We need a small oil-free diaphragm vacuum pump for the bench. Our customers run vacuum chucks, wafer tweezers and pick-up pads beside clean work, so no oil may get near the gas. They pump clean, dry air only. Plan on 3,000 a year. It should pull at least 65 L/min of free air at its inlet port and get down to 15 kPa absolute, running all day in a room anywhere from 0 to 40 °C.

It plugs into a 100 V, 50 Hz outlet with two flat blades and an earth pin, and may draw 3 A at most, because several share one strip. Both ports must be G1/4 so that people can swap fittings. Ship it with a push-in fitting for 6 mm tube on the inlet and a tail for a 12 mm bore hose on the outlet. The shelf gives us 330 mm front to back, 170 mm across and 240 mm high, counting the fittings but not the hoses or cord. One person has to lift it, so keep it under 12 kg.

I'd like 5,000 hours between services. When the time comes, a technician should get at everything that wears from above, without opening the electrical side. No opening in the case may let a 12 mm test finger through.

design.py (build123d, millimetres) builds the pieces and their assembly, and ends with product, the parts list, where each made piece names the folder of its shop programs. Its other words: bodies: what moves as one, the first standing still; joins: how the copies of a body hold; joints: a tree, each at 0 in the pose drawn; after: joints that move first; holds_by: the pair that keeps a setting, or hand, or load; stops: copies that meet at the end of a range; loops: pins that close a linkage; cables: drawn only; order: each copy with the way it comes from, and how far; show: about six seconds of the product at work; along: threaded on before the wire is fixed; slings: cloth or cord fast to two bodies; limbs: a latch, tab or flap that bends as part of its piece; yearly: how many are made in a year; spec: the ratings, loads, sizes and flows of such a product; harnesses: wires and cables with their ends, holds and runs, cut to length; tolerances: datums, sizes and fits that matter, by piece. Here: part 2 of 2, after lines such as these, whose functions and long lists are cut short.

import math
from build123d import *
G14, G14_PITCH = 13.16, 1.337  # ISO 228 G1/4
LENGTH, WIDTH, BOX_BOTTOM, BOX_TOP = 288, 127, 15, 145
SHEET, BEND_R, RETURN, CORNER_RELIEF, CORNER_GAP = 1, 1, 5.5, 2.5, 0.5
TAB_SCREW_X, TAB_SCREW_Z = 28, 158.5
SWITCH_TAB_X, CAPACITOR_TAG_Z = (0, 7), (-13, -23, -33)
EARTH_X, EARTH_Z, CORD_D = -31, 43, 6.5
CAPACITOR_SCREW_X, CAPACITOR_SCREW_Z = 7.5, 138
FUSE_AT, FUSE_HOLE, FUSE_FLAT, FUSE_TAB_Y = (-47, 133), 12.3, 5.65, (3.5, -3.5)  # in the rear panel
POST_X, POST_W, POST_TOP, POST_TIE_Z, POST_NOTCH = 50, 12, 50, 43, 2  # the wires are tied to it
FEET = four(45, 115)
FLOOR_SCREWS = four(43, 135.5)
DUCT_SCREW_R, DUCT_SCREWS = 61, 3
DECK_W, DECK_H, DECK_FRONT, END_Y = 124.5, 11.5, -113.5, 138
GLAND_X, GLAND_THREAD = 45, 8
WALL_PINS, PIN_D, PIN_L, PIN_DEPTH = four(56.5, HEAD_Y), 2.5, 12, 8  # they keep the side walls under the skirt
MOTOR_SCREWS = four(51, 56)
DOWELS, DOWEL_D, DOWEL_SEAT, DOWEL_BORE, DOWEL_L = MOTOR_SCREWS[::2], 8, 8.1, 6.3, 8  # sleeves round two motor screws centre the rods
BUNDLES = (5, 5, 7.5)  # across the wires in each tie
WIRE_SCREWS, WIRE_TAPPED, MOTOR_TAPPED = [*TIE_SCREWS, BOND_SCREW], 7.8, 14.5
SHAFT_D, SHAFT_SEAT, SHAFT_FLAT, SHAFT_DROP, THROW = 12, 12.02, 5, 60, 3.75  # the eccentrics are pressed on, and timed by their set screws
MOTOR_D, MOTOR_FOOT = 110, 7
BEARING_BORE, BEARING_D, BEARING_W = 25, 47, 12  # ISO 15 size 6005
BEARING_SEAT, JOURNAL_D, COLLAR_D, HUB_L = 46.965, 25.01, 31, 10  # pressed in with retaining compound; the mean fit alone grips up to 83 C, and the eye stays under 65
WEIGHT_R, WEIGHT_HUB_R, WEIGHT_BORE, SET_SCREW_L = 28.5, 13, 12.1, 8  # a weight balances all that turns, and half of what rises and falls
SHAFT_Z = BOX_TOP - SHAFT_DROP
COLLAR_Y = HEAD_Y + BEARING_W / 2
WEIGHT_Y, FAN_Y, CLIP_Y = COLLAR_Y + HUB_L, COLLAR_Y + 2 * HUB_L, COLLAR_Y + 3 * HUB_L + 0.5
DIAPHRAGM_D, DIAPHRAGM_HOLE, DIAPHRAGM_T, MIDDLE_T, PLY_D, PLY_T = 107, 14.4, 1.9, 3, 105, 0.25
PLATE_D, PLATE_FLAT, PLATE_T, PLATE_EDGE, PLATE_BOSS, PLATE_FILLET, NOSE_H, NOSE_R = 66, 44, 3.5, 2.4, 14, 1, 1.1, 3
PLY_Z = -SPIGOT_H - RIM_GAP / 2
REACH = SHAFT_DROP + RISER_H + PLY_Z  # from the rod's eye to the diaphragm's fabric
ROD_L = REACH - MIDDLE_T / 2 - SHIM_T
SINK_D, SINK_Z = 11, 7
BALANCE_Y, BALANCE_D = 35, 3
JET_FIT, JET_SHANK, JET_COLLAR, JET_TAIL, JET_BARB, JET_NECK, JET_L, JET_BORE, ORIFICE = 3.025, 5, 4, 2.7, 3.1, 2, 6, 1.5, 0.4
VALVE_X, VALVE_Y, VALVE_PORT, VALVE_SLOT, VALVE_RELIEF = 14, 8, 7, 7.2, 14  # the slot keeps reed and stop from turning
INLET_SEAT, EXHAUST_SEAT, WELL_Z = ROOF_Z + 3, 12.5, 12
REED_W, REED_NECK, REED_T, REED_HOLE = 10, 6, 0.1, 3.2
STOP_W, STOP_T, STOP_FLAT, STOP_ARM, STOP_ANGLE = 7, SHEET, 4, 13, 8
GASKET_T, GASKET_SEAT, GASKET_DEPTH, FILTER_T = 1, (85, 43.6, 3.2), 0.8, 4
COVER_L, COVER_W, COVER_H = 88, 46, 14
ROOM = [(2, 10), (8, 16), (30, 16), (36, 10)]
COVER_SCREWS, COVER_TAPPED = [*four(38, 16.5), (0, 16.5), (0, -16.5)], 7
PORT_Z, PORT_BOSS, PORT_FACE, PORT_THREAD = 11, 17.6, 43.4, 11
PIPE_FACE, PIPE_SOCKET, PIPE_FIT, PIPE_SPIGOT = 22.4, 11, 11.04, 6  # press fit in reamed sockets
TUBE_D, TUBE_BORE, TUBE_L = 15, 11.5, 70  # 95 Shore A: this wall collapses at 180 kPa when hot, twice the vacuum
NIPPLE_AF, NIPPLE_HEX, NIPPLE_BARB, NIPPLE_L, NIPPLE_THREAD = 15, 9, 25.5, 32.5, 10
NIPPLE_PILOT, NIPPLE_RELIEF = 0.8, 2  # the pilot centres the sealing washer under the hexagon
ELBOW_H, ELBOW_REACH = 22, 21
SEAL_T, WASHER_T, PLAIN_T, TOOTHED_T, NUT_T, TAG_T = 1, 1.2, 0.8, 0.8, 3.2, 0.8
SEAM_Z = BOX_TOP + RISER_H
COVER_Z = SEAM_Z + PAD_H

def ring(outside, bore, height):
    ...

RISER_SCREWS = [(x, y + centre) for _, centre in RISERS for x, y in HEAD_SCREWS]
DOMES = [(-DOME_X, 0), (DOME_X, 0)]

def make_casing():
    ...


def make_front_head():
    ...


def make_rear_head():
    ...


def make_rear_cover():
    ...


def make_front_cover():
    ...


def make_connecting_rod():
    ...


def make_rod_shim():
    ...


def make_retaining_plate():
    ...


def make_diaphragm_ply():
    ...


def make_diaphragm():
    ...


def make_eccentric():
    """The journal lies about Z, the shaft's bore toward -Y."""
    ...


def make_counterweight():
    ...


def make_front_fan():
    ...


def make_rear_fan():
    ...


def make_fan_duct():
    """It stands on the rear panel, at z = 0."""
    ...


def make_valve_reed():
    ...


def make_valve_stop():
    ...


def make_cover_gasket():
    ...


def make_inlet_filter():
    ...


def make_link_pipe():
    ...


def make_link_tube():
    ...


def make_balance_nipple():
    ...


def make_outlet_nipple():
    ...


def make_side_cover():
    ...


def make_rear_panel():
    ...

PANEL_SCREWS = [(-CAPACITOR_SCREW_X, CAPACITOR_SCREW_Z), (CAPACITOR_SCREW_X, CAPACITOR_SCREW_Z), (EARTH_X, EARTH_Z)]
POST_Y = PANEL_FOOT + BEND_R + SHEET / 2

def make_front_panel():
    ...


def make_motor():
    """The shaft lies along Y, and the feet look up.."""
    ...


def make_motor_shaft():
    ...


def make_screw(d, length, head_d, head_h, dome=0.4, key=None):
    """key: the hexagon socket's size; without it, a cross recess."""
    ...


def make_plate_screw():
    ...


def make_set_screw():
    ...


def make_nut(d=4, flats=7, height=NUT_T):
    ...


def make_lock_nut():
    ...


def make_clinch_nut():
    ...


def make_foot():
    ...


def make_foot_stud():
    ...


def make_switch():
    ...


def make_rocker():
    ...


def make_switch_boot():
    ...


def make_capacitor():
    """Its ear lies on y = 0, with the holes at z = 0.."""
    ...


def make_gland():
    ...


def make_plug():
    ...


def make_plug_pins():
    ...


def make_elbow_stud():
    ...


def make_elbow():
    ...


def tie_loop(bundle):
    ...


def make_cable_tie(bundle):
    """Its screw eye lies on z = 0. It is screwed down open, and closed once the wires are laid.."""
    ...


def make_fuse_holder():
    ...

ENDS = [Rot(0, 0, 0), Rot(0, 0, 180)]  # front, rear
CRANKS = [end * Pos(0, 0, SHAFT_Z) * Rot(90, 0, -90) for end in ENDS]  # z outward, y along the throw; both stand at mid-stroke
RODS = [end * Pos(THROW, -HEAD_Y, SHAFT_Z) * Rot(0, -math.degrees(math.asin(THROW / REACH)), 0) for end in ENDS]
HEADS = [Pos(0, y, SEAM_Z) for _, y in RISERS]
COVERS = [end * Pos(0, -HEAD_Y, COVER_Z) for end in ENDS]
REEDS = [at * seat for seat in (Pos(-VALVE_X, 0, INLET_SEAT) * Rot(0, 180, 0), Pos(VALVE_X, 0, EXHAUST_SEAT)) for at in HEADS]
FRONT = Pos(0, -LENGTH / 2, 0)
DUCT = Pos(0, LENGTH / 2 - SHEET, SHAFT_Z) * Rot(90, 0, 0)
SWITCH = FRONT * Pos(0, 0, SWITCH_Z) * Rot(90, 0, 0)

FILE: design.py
INLET = COVERS[0] * Pos(-PORT_FACE, 0, PORT_Z) * Rot(0, -90, 0)
OUTLET = COVERS[0] * Pos(PORT_FACE, 0, PORT_Z) * Rot(0, 90, 0)
ELBOW = INLET * Pos(0, 0, SEAL_T) * Rot(0, 0, -105)
PLUG = Pos(-243, 22, 13) * Rot(0, 90, 0)
CAPACITOR = FRONT * Pos(0, SHEET, CAPACITOR_SCREW_Z)
*TIES, BOND = [Pos(x, y, BOX_TOP) * Rot(180, 0, 0) for x, y in WIRE_SCREWS]
EARTH = FRONT * Pos(EARTH_X, SHEET, EARTH_Z) * Rot(-90, 0, 0)
EARTH_SEATS = [EARTH * Pos(0, 0, nuts * (TOOTHED_T + NUT_T) + rings * TAG_T) for nuts, rings in enumerate((0, 1, 3))]  # the cord's ring has a nut of its own
FUSE = ENDS[1] * FRONT * Rot(90, 0, 0) * Pos(FUSE_AT)

if __name__ == "__main__":
    rod, plate, diaphragm, ply, eccentric, weight = make_connecting_rod(), make_retaining_plate(), make_diaphragm(), make_diaphragm_ply(), make_eccentric(), make_counterweight()
    reed, stop, gasket, foam, pipe, tube, jet = make_valve_reed(), make_valve_stop(), make_cover_gasket(), make_inlet_filter(), make_link_pipe(), make_link_tube(), make_balance_nipple()
    cap6, cap4, button5, button3 = make_screw(6, 20, 10, 6, key=5), make_screw(4, 20, 7, 4, key=3), make_screw(5, 8, 9.5, 2.75, 2.4, 3), make_screw(3, 5, 5.7, 1.65, 1.4, 2)
    pan, set_screw, nut, clinch, washer = make_screw(4, 8, 8, 3.1, 1.7), make_set_screw(), make_nut(), make_clinch_nut(), ring(7, 4.1, WASHER_T)
    over, outward, inward = Rot(0, 180, 0), Rot(90, 0, 0), Rot(-90, 0, 0)
    ear_seats = [FRONT * Pos(x, SHEET + 2, z) * inward for x, z in PANEL_SCREWS[:2]]
    assembly = Compound(children=[
        Pos(0, 0, BOX_TOP) * make_casing(),  # Casing-1
        HEADS[0] * make_front_head(),  # Front head-1
        HEADS[1] * make_rear_head(),  # Rear head-1
        COVERS[0] * make_front_cover(),  # Front cover-1
        COVERS[1] * make_rear_cover(),  # Rear cover-1
        *[Pos(x, y, SEAM_Z + SINK_Z) * cap6 for x, y in RISER_SCREWS],  # Head screw, thread lock
        *[at * Pos(x, y, COVER_H) * washer for at in COVERS for x, y in COVER_SCREWS],  # Spring washer
        *[at * Pos(x, y, COVER_H + WASHER_T) * cap4 for at in COVERS for x, y in COVER_SCREWS],  # Cover screw
        *[at * Pos(0, 0, (GASKET_DEPTH - GASKET_T) / 2) * gasket for at in COVERS],  # Cover gasket
        *[at * Pos(0, 0, WELL_Z) * ENDS[1] * foam for at in HEADS],  # Inlet filter
        *[at * reed for at in REEDS],  # Valve reed
        *[at * Pos(0, -VALVE_Y, REED_T) * stop for at in REEDS],  # Valve stop
        *[at * Pos(0, -VALVE_Y, REED_T + STOP_T) * button3 for at in REEDS],  # Stop screw, thread lock
        *[at * Pos(x, PIPE_FACE, PORT_Z) * inward * pipe for at in COVERS for x, _ in DOMES],  # Link pipe
        *[Pos(x, -TUBE_L / 2, COVER_Z + PORT_Z) * inward * tube for x, _ in DOMES],  # Link tube
        *[at * Pos(0, BALANCE_Y, 0) * jet for at in COVERS],  # Balance nipple
        *[at * ring(17, 13.2, SEAL_T) for at in (INLET, OUTLET)],  # Port seal
        OUTLET * Pos(0, 0, SEAL_T) * make_outlet_nipple(),  # Outlet nipple-1
        ELBOW * make_elbow_stud(),  # Elbow stud-1
        ELBOW * make_elbow(),  # Elbow-1
        Pos(0, 0, SHAFT_Z) * make_motor(),  # Motor-1
        Pos(0, 0, SHAFT_Z) * Rot(0, 90, 0) * make_motor_shaft(),  # Motor shaft-1
        *[Pos(x, y, BOX_TOP - MOTOR_FOOT) * over * cap6 for x, y in MOTOR_SCREWS],  # Motor screw, thread lock
        *[Pos(x, y, BOX_TOP - DOWEL_L / 2) * ring(DOWEL_D, DOWEL_BORE, DOWEL_L) for x, y in DOWELS],  # Dowel sleeve
        *[at * Pos(0, THROW, COLLAR_Y) * eccentric for at in CRANKS],  # Eccentric
        *[at * Pos(0, 0, WEIGHT_Y) * weight for at in CRANKS],  # Counterweight
        *[at * Pos(0, SHAFT_FLAT + SET_SCREW_L, y + HUB_L / 2) * inward * set_screw for y in (COLLAR_Y, WEIGHT_Y) for at in CRANKS],  # Set screw, thread lock
        CRANKS[0] * Pos(0, 0, FAN_Y) * make_front_fan(),  # Front fan-1
        CRANKS[1] * Pos(0, 0, FAN_Y) * make_rear_fan(),  # Rear fan-1
        DUCT * make_fan_duct(),  # Fan duct-1
        *[DUCT * at * Pos(0, 0, -SHEET) * over * make_screw(2.9, 9.5, 5.5, 2.4, 1) for at in PolarLocations(DUCT_SCREW_R, DUCT_SCREWS, -90)],  # Duct screw
        *[at * Pos(0, 0, CLIP_Y) * ring(18.5, 9, 1.1) for at in CRANKS],  # Fan clip
        *[at * outward * rod for at in RODS],  # Connecting rod
        *[at * Pos(0, BEARING_W / 2, 0) * outward * ring(32, BEARING_BORE, BEARING_W) for at in RODS],  # Bearing inner ring
        *[at * Pos(0, BEARING_W / 2, 0) * outward * ring(BEARING_D, 32.1, BEARING_W) for at in RODS],  # Bearing outer ring
        *[at * Pos(0, 0, ROD_L) * make_rod_shim() for at in RODS],  # Rod shim
        *[at * Pos(0, 0, PLY_Z) * diaphragm for at in HEADS],  # Diaphragm
        *[at * Pos(0, 0, PLY_Z) * ply for at in HEADS],  # Diaphragm ply
        *[at * Pos(0, 0, REACH + MIDDLE_T / 2) * plate for at in RODS],  # Retaining plate
        *[at * Pos(0, 0, REACH + MIDDLE_T / 2 + PLATE_T - 0.2) * make_plate_screw() for at in RODS],  # Plate screw, thread lock
        FRONT * make_front_panel(),  # Front panel-1
        ENDS[1] * FRONT * make_rear_panel(),  # Rear panel-1
        Location() * make_side_cover(),  # Side cover-1
        *[end * Pos(x, -END_Y - SHEET, TAB_SCREW_Z) * outward * button5 for end in ENDS for x in (-TAB_SCREW_X, TAB_SCREW_X)],  # Bracket screw, thread lock
        *[Pos(x, y, BOX_BOTTOM + 2 * SHEET) * clinch for x, y in FLOOR_SCREWS],  # Clinch nut
        *[Pos(x, y, BOX_BOTTOM + SHEET) * clinch for x, y in FEET],  # Clinch nut
        *[Pos(x, y, BOX_BOTTOM) * over * pan for x, y in FLOOR_SCREWS],  # Floor screw, thread lock
        *[Pos(x, y, BOX_BOTTOM) * make_foot() for x, y in FEET],  # Foot
        *[Pos(x, y, BOX_BOTTOM) * make_foot_stud() for x, y in FEET],  # Foot stud
        SWITCH * make_switch(),  # Switch-1
        SWITCH * Pos(0, 0, 1) * Rot(0, -10, 0) * make_rocker(),  # Switch rocker-1
        SWITCH * make_switch_boot(),  # Switch boot-1
        CAPACITOR * make_capacitor(),  # Capacitor-1
        *[FRONT * Pos(x, 0, z) * outward * make_screw(4, 12, 8, 3.1, 1.7) for x, z in PANEL_SCREWS[:2]],  # Capacitor screw
        *[at * ring(9, 4.3, PLAIN_T) for at in ear_seats],  # Plain washer
        *[at * Pos(0, 0, PLAIN_T) * make_lock_nut() for at in ear_seats],  # Lock nut
        FRONT * Pos(EARTH_X, 0, EARTH_Z) * outward * make_screw(4, 20, 8, 3.1, 1.7),  # Earth screw-1
        *[at * ring(8, 4.3, TOOTHED_T) for at in (*EARTH_SEATS, BOND)],  # Toothed washer
        *[at * Pos(0, 0, TOOTHED_T) * nut for at in EARTH_SEATS],  # Nut
        BOND * Pos(0, 0, TOOTHED_T + TAG_T) * pan,  # Casing earth screw-1
        FUSE * make_fuse_holder(),  # Fuse holder-1
        FUSE * Pos(0, 0, -SHEET) * over * make_nut(12, 15, 4),  # Fuse holder nut-1
        *[Pos(x, y, BOX_TOP + PIN_DEPTH - PIN_L) * ring(PIN_D, PIN_D - 1, PIN_L) for x, y in WALL_PINS],  # Wall pin
        Pos(GLAND_X, 0, BOX_TOP + DECK_H) * make_gland(),  # Cable gland-1
        *[at * make_cable_tie(BUNDLES[0]) for at in TIES[:2]],  # Cable tie
        TIES[2] * make_cable_tie(BUNDLES[2]),  # Loom tie-1
        *[at * Pos(0, 0, 1.8) * pan for at in TIES],  # Tie screw, thread lock
        PLUG * make_plug(),  # Mains plug-1
        PLUG * make_plug_pins(),  # Plug pins-1
    ])


def copies(name, last, first=1):
    return [f"{name}-{k}" for k in range(first, last + 1)]


def made(material, finish, *names, **more):
    return {name: {"folder": name.lower().replace(" ", "_"), "material": material, "finish": finish, **more} for name in names}


def bought(what, material, finish, grams, **more):
    return {"bought": what, "material": material, "finish": finish, "grams": grams, **more}


def thread(d, pitch, start, end, male=True):
    return {"male": male, "d": d, "pitch": pitch, "from": start, "to": end}


def put(names, way, travel=30):
    return {"put": [names] if isinstance(names, str) else names, "from": way, "travel": travel}


def terminal(on, by, at, out, **more):
    return {"on": on, "by": by, "at": at, "out": out, **more}


def spot(place, *point):
    return tuple((place * Pos(*point)).position)


ABOVE, BELOW, AHEAD, BEHIND, LEFT, RIGHT = (0, 0, 1), (0, 0, -1), (0, -1, 0), (0, 1, 0), (-1, 0, 0), (1, 0, 0)
SIDES = [(1, "front", AHEAD), (2, "rear", BEHIND)]
BRIGHT = {"material": "stainless steel 304", "finish": "stainless steel"}
MOTOR = "double-shaft capacitor-run induction motor 100 V 100 W, 1450 rpm, class F, with thermal protector and earth lead, shaft height 60 within 0.1"
ROCKER = "rectangular rocker switch 21 x 15, cut-out 19.2 x 13, 1-pole, 10 A, with clear boot"
FOOT = "rubber foot with stud 15 x 15, M4 x 13, 9 kg"
PUSH_IN = "push-in elbow G1/4, 6 mm tube"
CORD = "moulded mains plug NEMA 5-15P, 125 V 7 A, on its cord"

SWITCH_TABS = [terminal("Switch-1", "flag 4.8", spot(SWITCH, x, -2.4, -17), BELOW) for x in SWITCH_TAB_X]
CAPACITOR_TAGS = [terminal("Capacitor-1", "spade 4.8", spot(CAPACITOR, 28.5, 11, z), RIGHT) for z in CAPACITOR_TAG_Z]
REAR_TIE, MIDDLE_TIE, FRONT_TIE = [{"by": tie, "at": spot(at, *tie_loop(bundle)), "along": AHEAD} for tie, at, bundle in zip([*copies("Cable tie", 2), "Loom tie-1"], TIES, BUNDLES)]
POST_TIE = {"tie": "Front panel-1", "at": spot(FRONT, POST_X, POST_Y - 3.5, POST_TIE_Z), "along": BELOW}
EARTH_RINGS = [terminal("Earth screw-1", "ring M4", spot(EARTH_SEATS[nut], 0, 0, -rings * TAG_T), way, row=BEHIND) for nut, rings, way in ((1, 1, BELOW), (2, 2, BELOW), (2, 1, (-0.7, 0, 0.7)))]
UNDER_FOOT, PAST_FAN, OFF_POST = (41, MOTOR_SCREWS[2][1], 134), (53, -122, 110), (38, -135, 27)
FUSE_TABS = [terminal("Fuse holder-1", "spade 4.8", spot(FUSE, 0, y, -31.5), AHEAD) for y in FUSE_TAB_Y]
AMPS = 2.7
# The crank's angle at which the air lifts each reed to its stop
VALVES = {"front inlet": 180, "rear inlet": 0, "front exhaust": 0, "rear exhaust": 180}
GAS_WAY = ["Front head-1", "Rear head-1", "Front cover-1", "Rear cover-1", *copies("Link pipe", 4), *copies("Link tube", 2), *copies("Diaphragm", 2)]
IN_THE_GAS = {"Retaining plate": 2, "Plate screw, thread lock": 2, "Cover gasket": 2, "Inlet filter": 2, "Balance nipple": 2, "Valve reed": 4, "Valve stop": 4, "Stop screw, thread lock": 4}
CORD_WAY = [(-150, 15, 5), (-110, -20, 4), (-110, -100, 4), (-173, -164, 4), (-228, -138, 4), (-255, -90, 4), (-170, -26, 4), (-120, -95, 4), (-166, -137, 4), (-217, -114, 4),
            (-231, -34, 11), (-190, 2, 4), (-125, -30, 4), (-121, -86, 11), (-150, -140, 11), (-193, -157, 11), (-245, -135, 16), (-221, -110, 50), (-176, -100, 107),
            (-155, -90, 155), (-116, -62, 189), (-76, -35, 212), (-36, -10, 219), (-7, 0, 219), (26, 0, 212)]

product = {
    "name": "Twin-head diaphragm dry vacuum pump",
    "yearly": 3000,
    "pieces": {
        **made("aluminium A380", "aluminium", "Casing", "Front head", "Rear head", "Rear cover", "Retaining plate", "Connecting rod"),
        **made("aluminium A380", "aluminium", "Front cover", threads=[thread(G14, G14_PITCH, (s * PORT_FACE, 0, PORT_Z), (s * ROOM[-1][0], 0, PORT_Z), False) for s in (-1, 1)]),
        **made("stainless steel 304", "polished stainless steel", "Front panel", "Rear panel", "Side cover"),
        **made("stainless steel 304", "stainless steel", "Valve stop", "Rod shim"),
        **made("stainless spring steel 301", "stainless steel", "Valve reed", flexible=True),
        **made("rubber EPDM", "black rubber", "Diaphragm", "Cover gasket"),
        **made("PET", "white fabric", "Diaphragm ply", set=True, flexible=True),
        **made("foam", "dark grey foam", "Inlet filter"),
        **made("aluminium 6061-T6", "aluminium", "Link pipe"),
        **made("TPU", "#dfe6e4 plastic", "Link tube"),
        **made("brass C360", "brass", "Balance nipple"),
        **made("brass C360", "chrome", "Outlet nipple", threads=[thread(G14, G14_PITCH, (0, 0, -NIPPLE_PILOT - NIPPLE_RELIEF), (0, 0, -NIPPLE_THREAD))]),
        **made("free-cutting steel 11SMnPb30", "blackened steel", "Eccentric"),
        **made("sintered steel", "blackened steel", "Counterweight"),
        **made("PA6-GF30", "black plastic", "Front fan", "Rear fan", "Fan duct"),
        "Head screw, thread lock": {"bought": "ISO4762 M6x20", **BRIGHT},
        "Motor screw, thread lock": {"bought": "ISO4762 M6x20"},
        "Cover screw": {"bought": "ISO4762 M4x20", **BRIGHT},
        "Stop screw, thread lock": {"bought": "ISO7380 M3x5", **BRIGHT},
        "Plate screw, thread lock": {"bought": "ISO10642 M6x20", **BRIGHT},
        "Set screw, thread lock": {"bought": "ISO4026 M6x8"},
        "Bracket screw, thread lock": {"bought": "ISO7380 M5x8", **BRIGHT},
        **{name: {"bought": "ISO7045 M4x8", **BRIGHT} for name in ("Floor screw, thread lock", "Casing earth screw", "Tie screw, thread lock")},
        "Capacitor screw": {"bought": "ISO7045 M4x12", **BRIGHT},
        "Earth screw": {"bought": "ISO7045 M4x20", **BRIGHT},
        "Duct screw": {"bought": "TAPPING 2.9x9.5", **BRIGHT},
        "Nut": {"bought": "ISO4032 M4"},
        "Lock nut": {"bought": "ISO10511 M4"},
        "Plain washer": {"bought": "ISO7089 M4"},
        "Clinch nut": {"bought": "CLINCH M4", "material": "stainless steel 17-4PH", "finish": "stainless steel"},  # hardened, to clinch in 304
        "Fan clip": {"bought": "DIN6799 9"},  # drawn as a closed ring
        "Bearing inner ring": {"bought": "BEARING 6005"},  # sealed, greased for life, clearance C4
        "Bearing outer ring": {"bought": "BEARING 6005"},
        "Spring washer": bought("spring lock washer M4, DIN 7980, square section, 4.1 x 7 x 1.2", "stainless steel 304", "stainless steel", 0.2),
        "Toothed washer": bought("serrated lock washer M4, DIN 6798 A, 4.3 x 8", "stainless spring steel 301", "stainless steel", 0.1),  # drawn without its teeth
        "Dowel sleeve": bought("hollow dowel pin 8 m6 x 6.3 x 8", "steel", "steel", 1.2),
        "Port seal": bought("hard nylon sealing washer G1/4, 13.2 x 17 x 1", "pa6", "black plastic", 0.1),
        "Motor": bought(MOTOR, "steel", "grey paint", 5500),  # built to order: a stack of 104 x 65 weighs 3.7 kg, windings and frame 1.8
        "Motor shaft": bought(MOTOR, "steel", "steel", 285),
        "Capacitor": bought("motor run capacitor 20 uF 250 V, box 50 x 35 x 22, ear and tags", "pp", "black plastic", 55),
        "Switch": bought(ROCKER, "pa66", "black plastic", 3),
        "Switch rocker": bought(ROCKER, "pa66", "black plastic", 1),
        "Switch boot": bought(ROCKER, "pvc", "clear", 1),
        "Foot": bought(FOOT, "rubber", "black rubber", 2.4),
        "Foot stud": bought(FOOT, "zinc steel", "zinc steel", 2.6, threads=[thread(4, 0.7, (0, 0, 0), (0, 0, 13))]),
        "Elbow": bought(PUSH_IN, "pbt", "white plastic", 4),
        "Elbow stud": bought(PUSH_IN, "brass", "brass", 16, threads=[thread(G14, G14_PITCH, (0, 0, 0), (0, 0, -7))]),
        "Cable gland": bought("dome cable gland M16 x 1.5 for cords of 4.5 to 10 mm, without locknut", "pa6", "black plastic", 6, threads=[thread(16, 1.5, (0, 0, 0), (0, 0, -7))]),
        **{name: bought("screw-mount cable tie for M4, 3.6 x 150, heat-stabilised nylon, closed on its bundle and cut off", "pa66", "natural white nylon", 0.8) for name in ("Cable tie", "Loom tie")},
        "Fuse holder": bought("panel fuse holder 5 x 20, M12 x 1, 4.8 tabs, with time-lag fuse 5 A 250 V", "pa66", "black plastic", 6, threads=[thread(12, 1, (0, 0, 0), (0, 0, -9))]),
        "Fuse holder nut": bought("nylon panel nut M12 x 1, 15 across flats", "pa66", "black plastic", 0.4, threads=[thread(12, 1, (0, 0, 0), (0, 0, 4), False)]),
        "Wall pin": bought("slotted spring pin ISO 8752 2.5 x 12, heavy duty", "spring steel", "blackened steel", 0.3),  # drawn without its slot
        "Mains plug": bought(CORD, "pvc", "black plastic", 20),
        "Plug pins": bought(CORD, "brass", "nickel", 7),
    },
    "bodies": {
        "frame": ["Casing-1"],
        "crank": ["Motor shaft-1", "Front fan-1", "Rear fan-1", *copies("Set screw, thread lock", 4), *[c for name in ("Eccentric", "Counterweight", "Fan clip", "Bearing inner ring") for c in copies(name, 2)]],
        **{f"{side} rod": [f"{name}-{k}" for name in ("Connecting rod", "Bearing outer ring", "Rod shim", "Retaining plate", "Plate screw, thread lock")] for k, side, _ in SIDES},
        "rocker": ["Switch rocker-1"],
    },
    "joins": [
        *[[f"Bearing outer ring-{k}", f"Connecting rod-{k}", "press"] for k in (1, 2)],
        *[[f"Eccentric-{k}", "Motor shaft-1", "press"] for k in (1, 2)],
        *[[f"Diaphragm-{k}", f"Diaphragm ply-{k}", "overmould"] for k in (1, 2)],
        *[[f"Bearing inner ring-{k}", f"Eccentric-{k}", "press"] for k in (1, 2)],
        *[[f"Link pipe-{k}", "Front cover-1" if k < 3 else "Rear cover-1", "press"] for k in (1, 2, 3, 4)],
        *[[f"Link tube-{t}", f"Link pipe-{k}", "press"] for t, k in ((1, 1), (2, 2), (2, 3), (1, 4))],  # stretched over a barb
        ["Balance nipple-1", "Front head-1", "press"], ["Balance nipple-2", "Rear head-1", "press"],
        *[[nut, sheet, "press"] for nut, sheet in zip(copies("Clinch nut", 8), ["Rear panel-1"] * 2 + ["Front panel-1"] * 2 + ["Side cover-1"] * 4)],
        *[[pin, "Casing-1", "press"] for pin in copies("Wall pin", 4) + copies("Dowel sleeve", 2)],
        ["Switch-1", "Front panel-1", "snap"],
        ["Elbow-1", "Elbow stud-1", "press"],  # as sold it swivels stiffly on an O-ring
    ],
    "joints": [
        {"name": "crank", "type": "hinge", "on": "frame", "moves": "crank", "at": (0, 0, SHAFT_Z), "axis": AHEAD},  # turning this way, both fans blow toward the rear
        *[{"name": f"{side} rod", "type": "hinge", "on": "crank", "moves": f"{side} rod", "at": RODS[k - 1].position, "axis": BEHIND} for k, side, _ in SIDES],
        {"name": "switch", "type": "hinge", "on": "frame", "moves": "rocker", "at": (SWITCH * Pos(0, 0, 1)).position, "axis": ABOVE, "range": [0, 20], "holds_by": ["Switch rocker-1", "Switch-1"]},
    ],
    # There is no slot: each diaphragm keeps the top of its rod on the head's axis
    "loops": [{"between": ["frame", f"{side} rod"], "type": "slot", "along": ABOVE, "at": (RODS[k - 1] * Pos(0, 0, REACH)).position, "axis": BEHIND} for k, side, _ in SIDES],
    "slings": [[f"{name}-{k}", "frame", f"{side} rod"] for name in ("Diaphragm", "Diaphragm ply") for k, side, _ in SIDES],  # clamped at rim and middle; the crank ends the stroke
    # The reeds are solid flaps over ports in the heads; they bend along their necks, not on a hinge
    "limbs": [{"name": name, "of": f"Valve reed-{k}", "box": [(-REED_W, STOP_FLAT - VALVE_Y, -1), (REED_W, 2 * VALVE_Y, 1)], "at": spot(REEDS[k - 1], 0, STOP_FLAT - VALVE_Y, REED_T / 2),
               "axis": LEFT if k < 3 else RIGHT, "range": [0, STOP_ANGLE], "after": {"crank": crank}} for k, (name, crank) in enumerate(VALVES.items(), 1)],
    "stops": [{"joint": name, "at": STOP_ANGLE, "between": [name, f"Valve stop-{k}"]} for k, name in enumerate(VALVES, 1)],
    "harnesses": [
        {"name": "Mains cord", "after": "Bracket screw, thread lock-4",
         "ends": {"plug": terminal("Mains plug-1", "mould", spot(PLUG, 0, 0, 44), RIGHT),
                  "strip": {"by": "strip", "at": (GLAND_X, 0, BOX_TOP + 2), "along": BELOW},
                  "fuse": FUSE_TABS[0], "neutral": CAPACITOR_TAGS[2], "earth": {**EARTH_RINGS[0], "fitted_in_place": True}},
         "holds": {"gland": {"by": "Cable gland-1", "at": (GLAND_X, 0, BOX_TOP + DECK_H + 8), "along": BELOW}, "rear": REAR_TIE, "middle": MIDDLE_TIE, "front": FRONT_TIE, "post": POST_TIE},
         "runs": [["plug", 1550, *CORD_WAY, "gland", 17.5, "strip", 25, "middle"], {"via": ["middle", 85, UNDER_FOOT, "front"], "cover": "sleeve"}, ["front", 58, "neutral"],
                  ["strip", 25, "rear"], {"via": ["rear", 85, (41, 56, 134), "fuse"], "cover": "sleeve"}, {"via": ["front", 110, PAST_FAN, "post"], "cover": "spiral"}, ["post", 100, (0, -135, 21), "earth"]],
         "cables": [{"kind": "3x0.75 mains cable", "d": CORD_D, "from": "plug", "to": "strip", "cores": [["L", "L", "L", "black", AMPS], ["N", "N", "N", "white", AMPS], ["PE", "PE", "PE", "green-yellow"]]}],
         "wires": [["L", "strip.L", "fuse.1", "0.75 mm2 black", AMPS], ["N", "strip.N", "neutral.1", "0.75 mm2 white", AMPS], ["PE", "strip.PE", "earth.1", "0.75 mm2 green-yellow"]]},
        {"name": "Fused lead", "after": "Bracket screw, thread lock-4",
         "ends": {"fuse": FUSE_TABS[1], "line": SWITCH_TABS[1]},
         "holds": {"rear": REAR_TIE, "middle": MIDDLE_TIE, "front": FRONT_TIE, "post": POST_TIE},
         "runs": [["fuse", 90, (41, 56, 131), "rear", 40, "middle", 85, UNDER_FOOT, "front"], {"via": ["front", 110, PAST_FAN, "post"], "cover": "spiral"}, ["post", 64, OFF_POST, "line"]],
         "wires": [["LF", "fuse.1", "line.1", "0.75 mm2 silicone black", AMPS]]},
        {"name": "Motor leads", "after": "Nut-2",  # the capacitor's two lower tags are one pole
         "ends": {"motor": terminal("Motor-1", "lead", (36, -48.6, SHAFT_Z + 27), AHEAD, row=(0.6, 0, -0.8)), "common": SWITCH_TABS[0],
                  "aux": CAPACITOR_TAGS[0], "main": CAPACITOR_TAGS[1], "earth": EARTH_RINGS[1]},
         "holds": {"front": FRONT_TIE, "post": POST_TIE},
         "runs": [{"via": ["motor", 65, "front"], "cover": "sleeve"}, ["front", 42, "aux"], ["front", 46, "main"],
                  {"via": ["front", 115, PAST_FAN, "post"], "cover": "spiral"}, ["post", 72, OFF_POST, "common"], ["post", 108, (0, -131, 21), "earth"]],
         "wires": [["L1", "common.1", "motor.1", "0.75 mm2 silicone brown", AMPS], ["N", "main.1", "motor.2", "0.75 mm2 silicone blue", 2.2],
                   ["AUX", "aux.1", "motor.3", "0.75 mm2 silicone red", 1.2], ["PE", "earth.1", "motor.4", "0.75 mm2 silicone green-yellow"]]},
        {"name": "Casing earth", "after": "Toothed washer-4",
         "ends": {"casing": terminal("Casing-1", "ring M4", spot(BOND, 0, 0, TOOTHED_T), (0.5, -0.87, 0), row=BELOW), "earth": EARTH_RINGS[2]},
         "runs": [["casing", 110, (-50, -130, 100), "earth"]],
         "wires": [["PE", "earth.1", "casing.1", "0.75 mm2 green-yellow"]]},
        {"name": "Balance tube",
         "ends": {side: terminal(f"Balance nipple-{k}", "fitting", spot(COVERS[k - 1], 0, BALANCE_Y, 1), ABOVE) for k, side, _ in SIDES},
         "runs": [["front", 118, (0, 0, 210), "rear"]],
         "cables": [{"kind": "light blue PU hose 4x2.5", "d": 4, "from": "front", "to": "rear"}]},
        {"name": "Inlet hose",
         "ends": {"elbow": terminal("Elbow-1", "fitting", spot(ELBOW, ELBOW_REACH, 0, ELBOW_H), tuple(ELBOW.x_axis.direction)), "work": {"by": "open", "at": (-68, -148, 142), "out": (0, 0.5, 0.9)}},
         "runs": [["elbow", 70, "work"]],
         "cables": [{"kind": "turquoise PU hose 6x4", "d": 6, "from": "elbow", "to": "work"}]},
    ],
    "order": [
        put(["Motor-1", "Motor shaft-1"], ABOVE),
        *[step for k, side, way in SIDES for step in (
            {"group": side, "steps": [put(f"Connecting rod-{k}", way), put([f"Bearing outer ring-{k}", f"Bearing inner ring-{k}"], way), put(f"Eccentric-{k}", way)]},
            put(f"@{side}", way, 90), put(f"Counterweight-{k}", way, 40),
            put([f"Set screw, thread lock-{n}" for n in (k, k + 2)], RIGHT if k == 1 else LEFT, 20),
            put(f"{side.title()} fan-1", way), put(f"Fan clip-{k}", RIGHT, 20))],
        {"group": "casing", "steps": [put("Casing-1", ABOVE), put([*copies("Wall pin", 4), *copies("Dowel sleeve", 2), *copies("Cable tie", 2), "Loom tie-1"], BELOW),
                                      put(copies("Tie screw, thread lock", 3), BELOW)]},
        put("@casing", ABOVE, 50),
        put(copies("Motor screw, thread lock", 4), BELOW),
        put(copies("Rod shim", 2), ABOVE),
        *[step for k, side, _ in SIDES for step in (
            {"group": f"{side} diaphragm", "steps": [put(f"Diaphragm ply-{k}", ABOVE), put(f"Diaphragm-{k}", ABOVE)]}, put(f"@{side} diaphragm", ABOVE))],
        *[put(f"{name}-{k}", tuple(RODS[k - 1].z_axis.direction)) for k in (1, 2) for name in ("Retaining plate", "Plate screw, thread lock")],
        *[step for k, side, _ in SIDES for step in (
            {"group": f"{side} head", "steps": [
                put(f"{side.title()} head-1", ABOVE), put(f"Balance nipple-{k}", ABOVE),
                *[put(f"{name}-{n}", way) for n, way in ((k, BELOW), (k + 2, ABOVE)) for name in ("Valve reed", "Valve stop", "Stop screw, thread lock")]]},
            put(f"@{side} head", ABOVE))],
        put(copies("Head screw, thread lock", 8), ABOVE), put(copies("Cover gasket", 2), ABOVE), put(copies("Inlet filter", 2), ABOVE),
        {"group": "rear cover", "steps": [put("Rear cover-1", ABOVE), put(copies("Link pipe", 4, 3), AHEAD)]},
        {"group": "covers", "steps": [
            put("Front cover-1", ABOVE), put(copies("Link pipe", 2), BEHIND), put("Port seal-1", LEFT), put(["Elbow stud-1", "Elbow-1"], LEFT),
            put("Port seal-2", RIGHT), put("Outlet nipple-1", RIGHT), put(copies("Link tube", 2), BEHIND), put("@rear cover", BEHIND)]},
        put("@covers", ABOVE), put(copies("Spring washer", 12), ABOVE), put(copies("Cover screw", 12), ABOVE),
        put("Cable gland-1", ABOVE), put(["Mains plug-1", "Plug pins-1"], ABOVE),  # the plug comes moulded on its cord
        {"group": "front panel", "steps": [
            put("Front panel-1", AHEAD), put(copies("Clinch nut", 4, 3), ABOVE, 10), put(["Switch-1", "Switch rocker-1", "Switch boot-1"], AHEAD),
            put("Capacitor-1", BEHIND), put([*copies("Capacitor screw", 2), "Earth screw-1"], AHEAD),
            put([*copies("Plain washer", 2), "Toothed washer-1"], BEHIND), put([*copies("Lock nut", 2), "Nut-1"], BEHIND)]},
        put("@front panel", AHEAD, 40), put(copies("Bracket screw, thread lock", 2), AHEAD),
        {"group": "rear panel", "steps": [put("Rear panel-1", BEHIND), put(copies("Clinch nut", 2), ABOVE, 10), put("Fuse holder-1", BEHIND, 40), put("Fuse holder nut-1", AHEAD, 40),
                                          put("Fan duct-1", AHEAD, 40), put(copies("Duct screw", DUCT_SCREWS), BEHIND)]},
        put("@rear panel", BEHIND, 40), put(copies("Bracket screw, thread lock", 4, 3), BEHIND),
        put("Toothed washer-2", BEHIND, 16), put("Nut-2", BEHIND, 16),  # over the cord's earth ring
        put("Toothed washer-4", BELOW, 10), put("Casing earth screw-1", BELOW, 15), put("Toothed washer-3", BEHIND, 12), put("Nut-3", BEHIND, 12),
        {"group": "side cover", "steps": [put("Side cover-1", BELOW), put(copies("Clinch nut", 8, 5), ABOVE, 10)]},
        put("@side cover", BELOW, 140), put(copies("Floor screw, thread lock", 4), BELOW), put([*copies("Foot", 4), *copies("Foot stud", 4)], BELOW),
    ],
    "tolerances": {
        "Connecting rod": {"features": [{"at": (0, 0, 0), "d": BEARING_SEAT, "size": "JS6", "ra": 0.8}]},
        "Eccentric": {"features": [{"at": (JOURNAL_D / 2, 0, -BEARING_W / 2), "size": "js6", "ra": 0.8}, {"at": (0, -THROW, -BEARING_W / 2), "d": SHAFT_D, "size": "H6"}]},
        "Link pipe": {"features": [{"at": (PIPE_FIT / 2, 0, -PIPE_SPIGOT / 2), "size": "js6"}]},
        "Balance nipple": {"features": [{"at": (JET_FIT / 2, 0, -JET_SHANK / 2), "size": "js6"}]},
    },
    "spec": {
        "size": [None, None, 202], "grams": 10200, "volts": 100, "watts": 100, "rpm": 1450, "mbar": 133, "range_c": [0, 40],  # watts at the shaft; 2.7 A from the mains
        "mates": [["Front cover-1", "G1/4", spot(port, 0, 0, 0), way] for port, way in ((INLET, LEFT), (OUTLET, RIGHT))],
        "vacuum": GAS_WAY, "wetted": [*GAS_WAY, "Outlet nipple-1", "Elbow-1", "Elbow stud-1", *[c for name, count in IN_THE_GAS.items() for c in copies(name, count)]], "meets": ["air"],
        # The 0.87 bar is suction, and a head's two reeds open in turn, never together
        "flows": [{"of": "air", "bar": 0.87, "in": spot(INLET, 0, 0, 3), "out": spot(OUTLET, 0, 0, NIPPLE_L - 2), "bore": 4,
                   "open": dict.fromkeys(VALVES, STOP_ANGLE), "shut": dict.fromkeys(VALVES, 0)}],
        "loads": [{"on": f"Retaining plate-{k}", "newtons": 520, "way": ABOVE, "at": spot(RODS[k - 1], 0, 0, REACH + MIDDLE_T / 2 + PLATE_T)} for k in (1, 2)],
    },
    # A head's inlet reed lifts while its diaphragm falls, and its exhaust reed while it rises
    "show": [{"move": {"switch": 20}, "seconds": 0.6},
             *[{"move": {"crank": turn, **{name: STOP_ANGLE * (turn % 360 == crank) for name, crank in VALVES.items()}}, "seconds": 0.3, "steady": True} for turn in range(90, 1531, 90)],
             {"move": {"switch": 0}, "seconds": 0.6}],
}
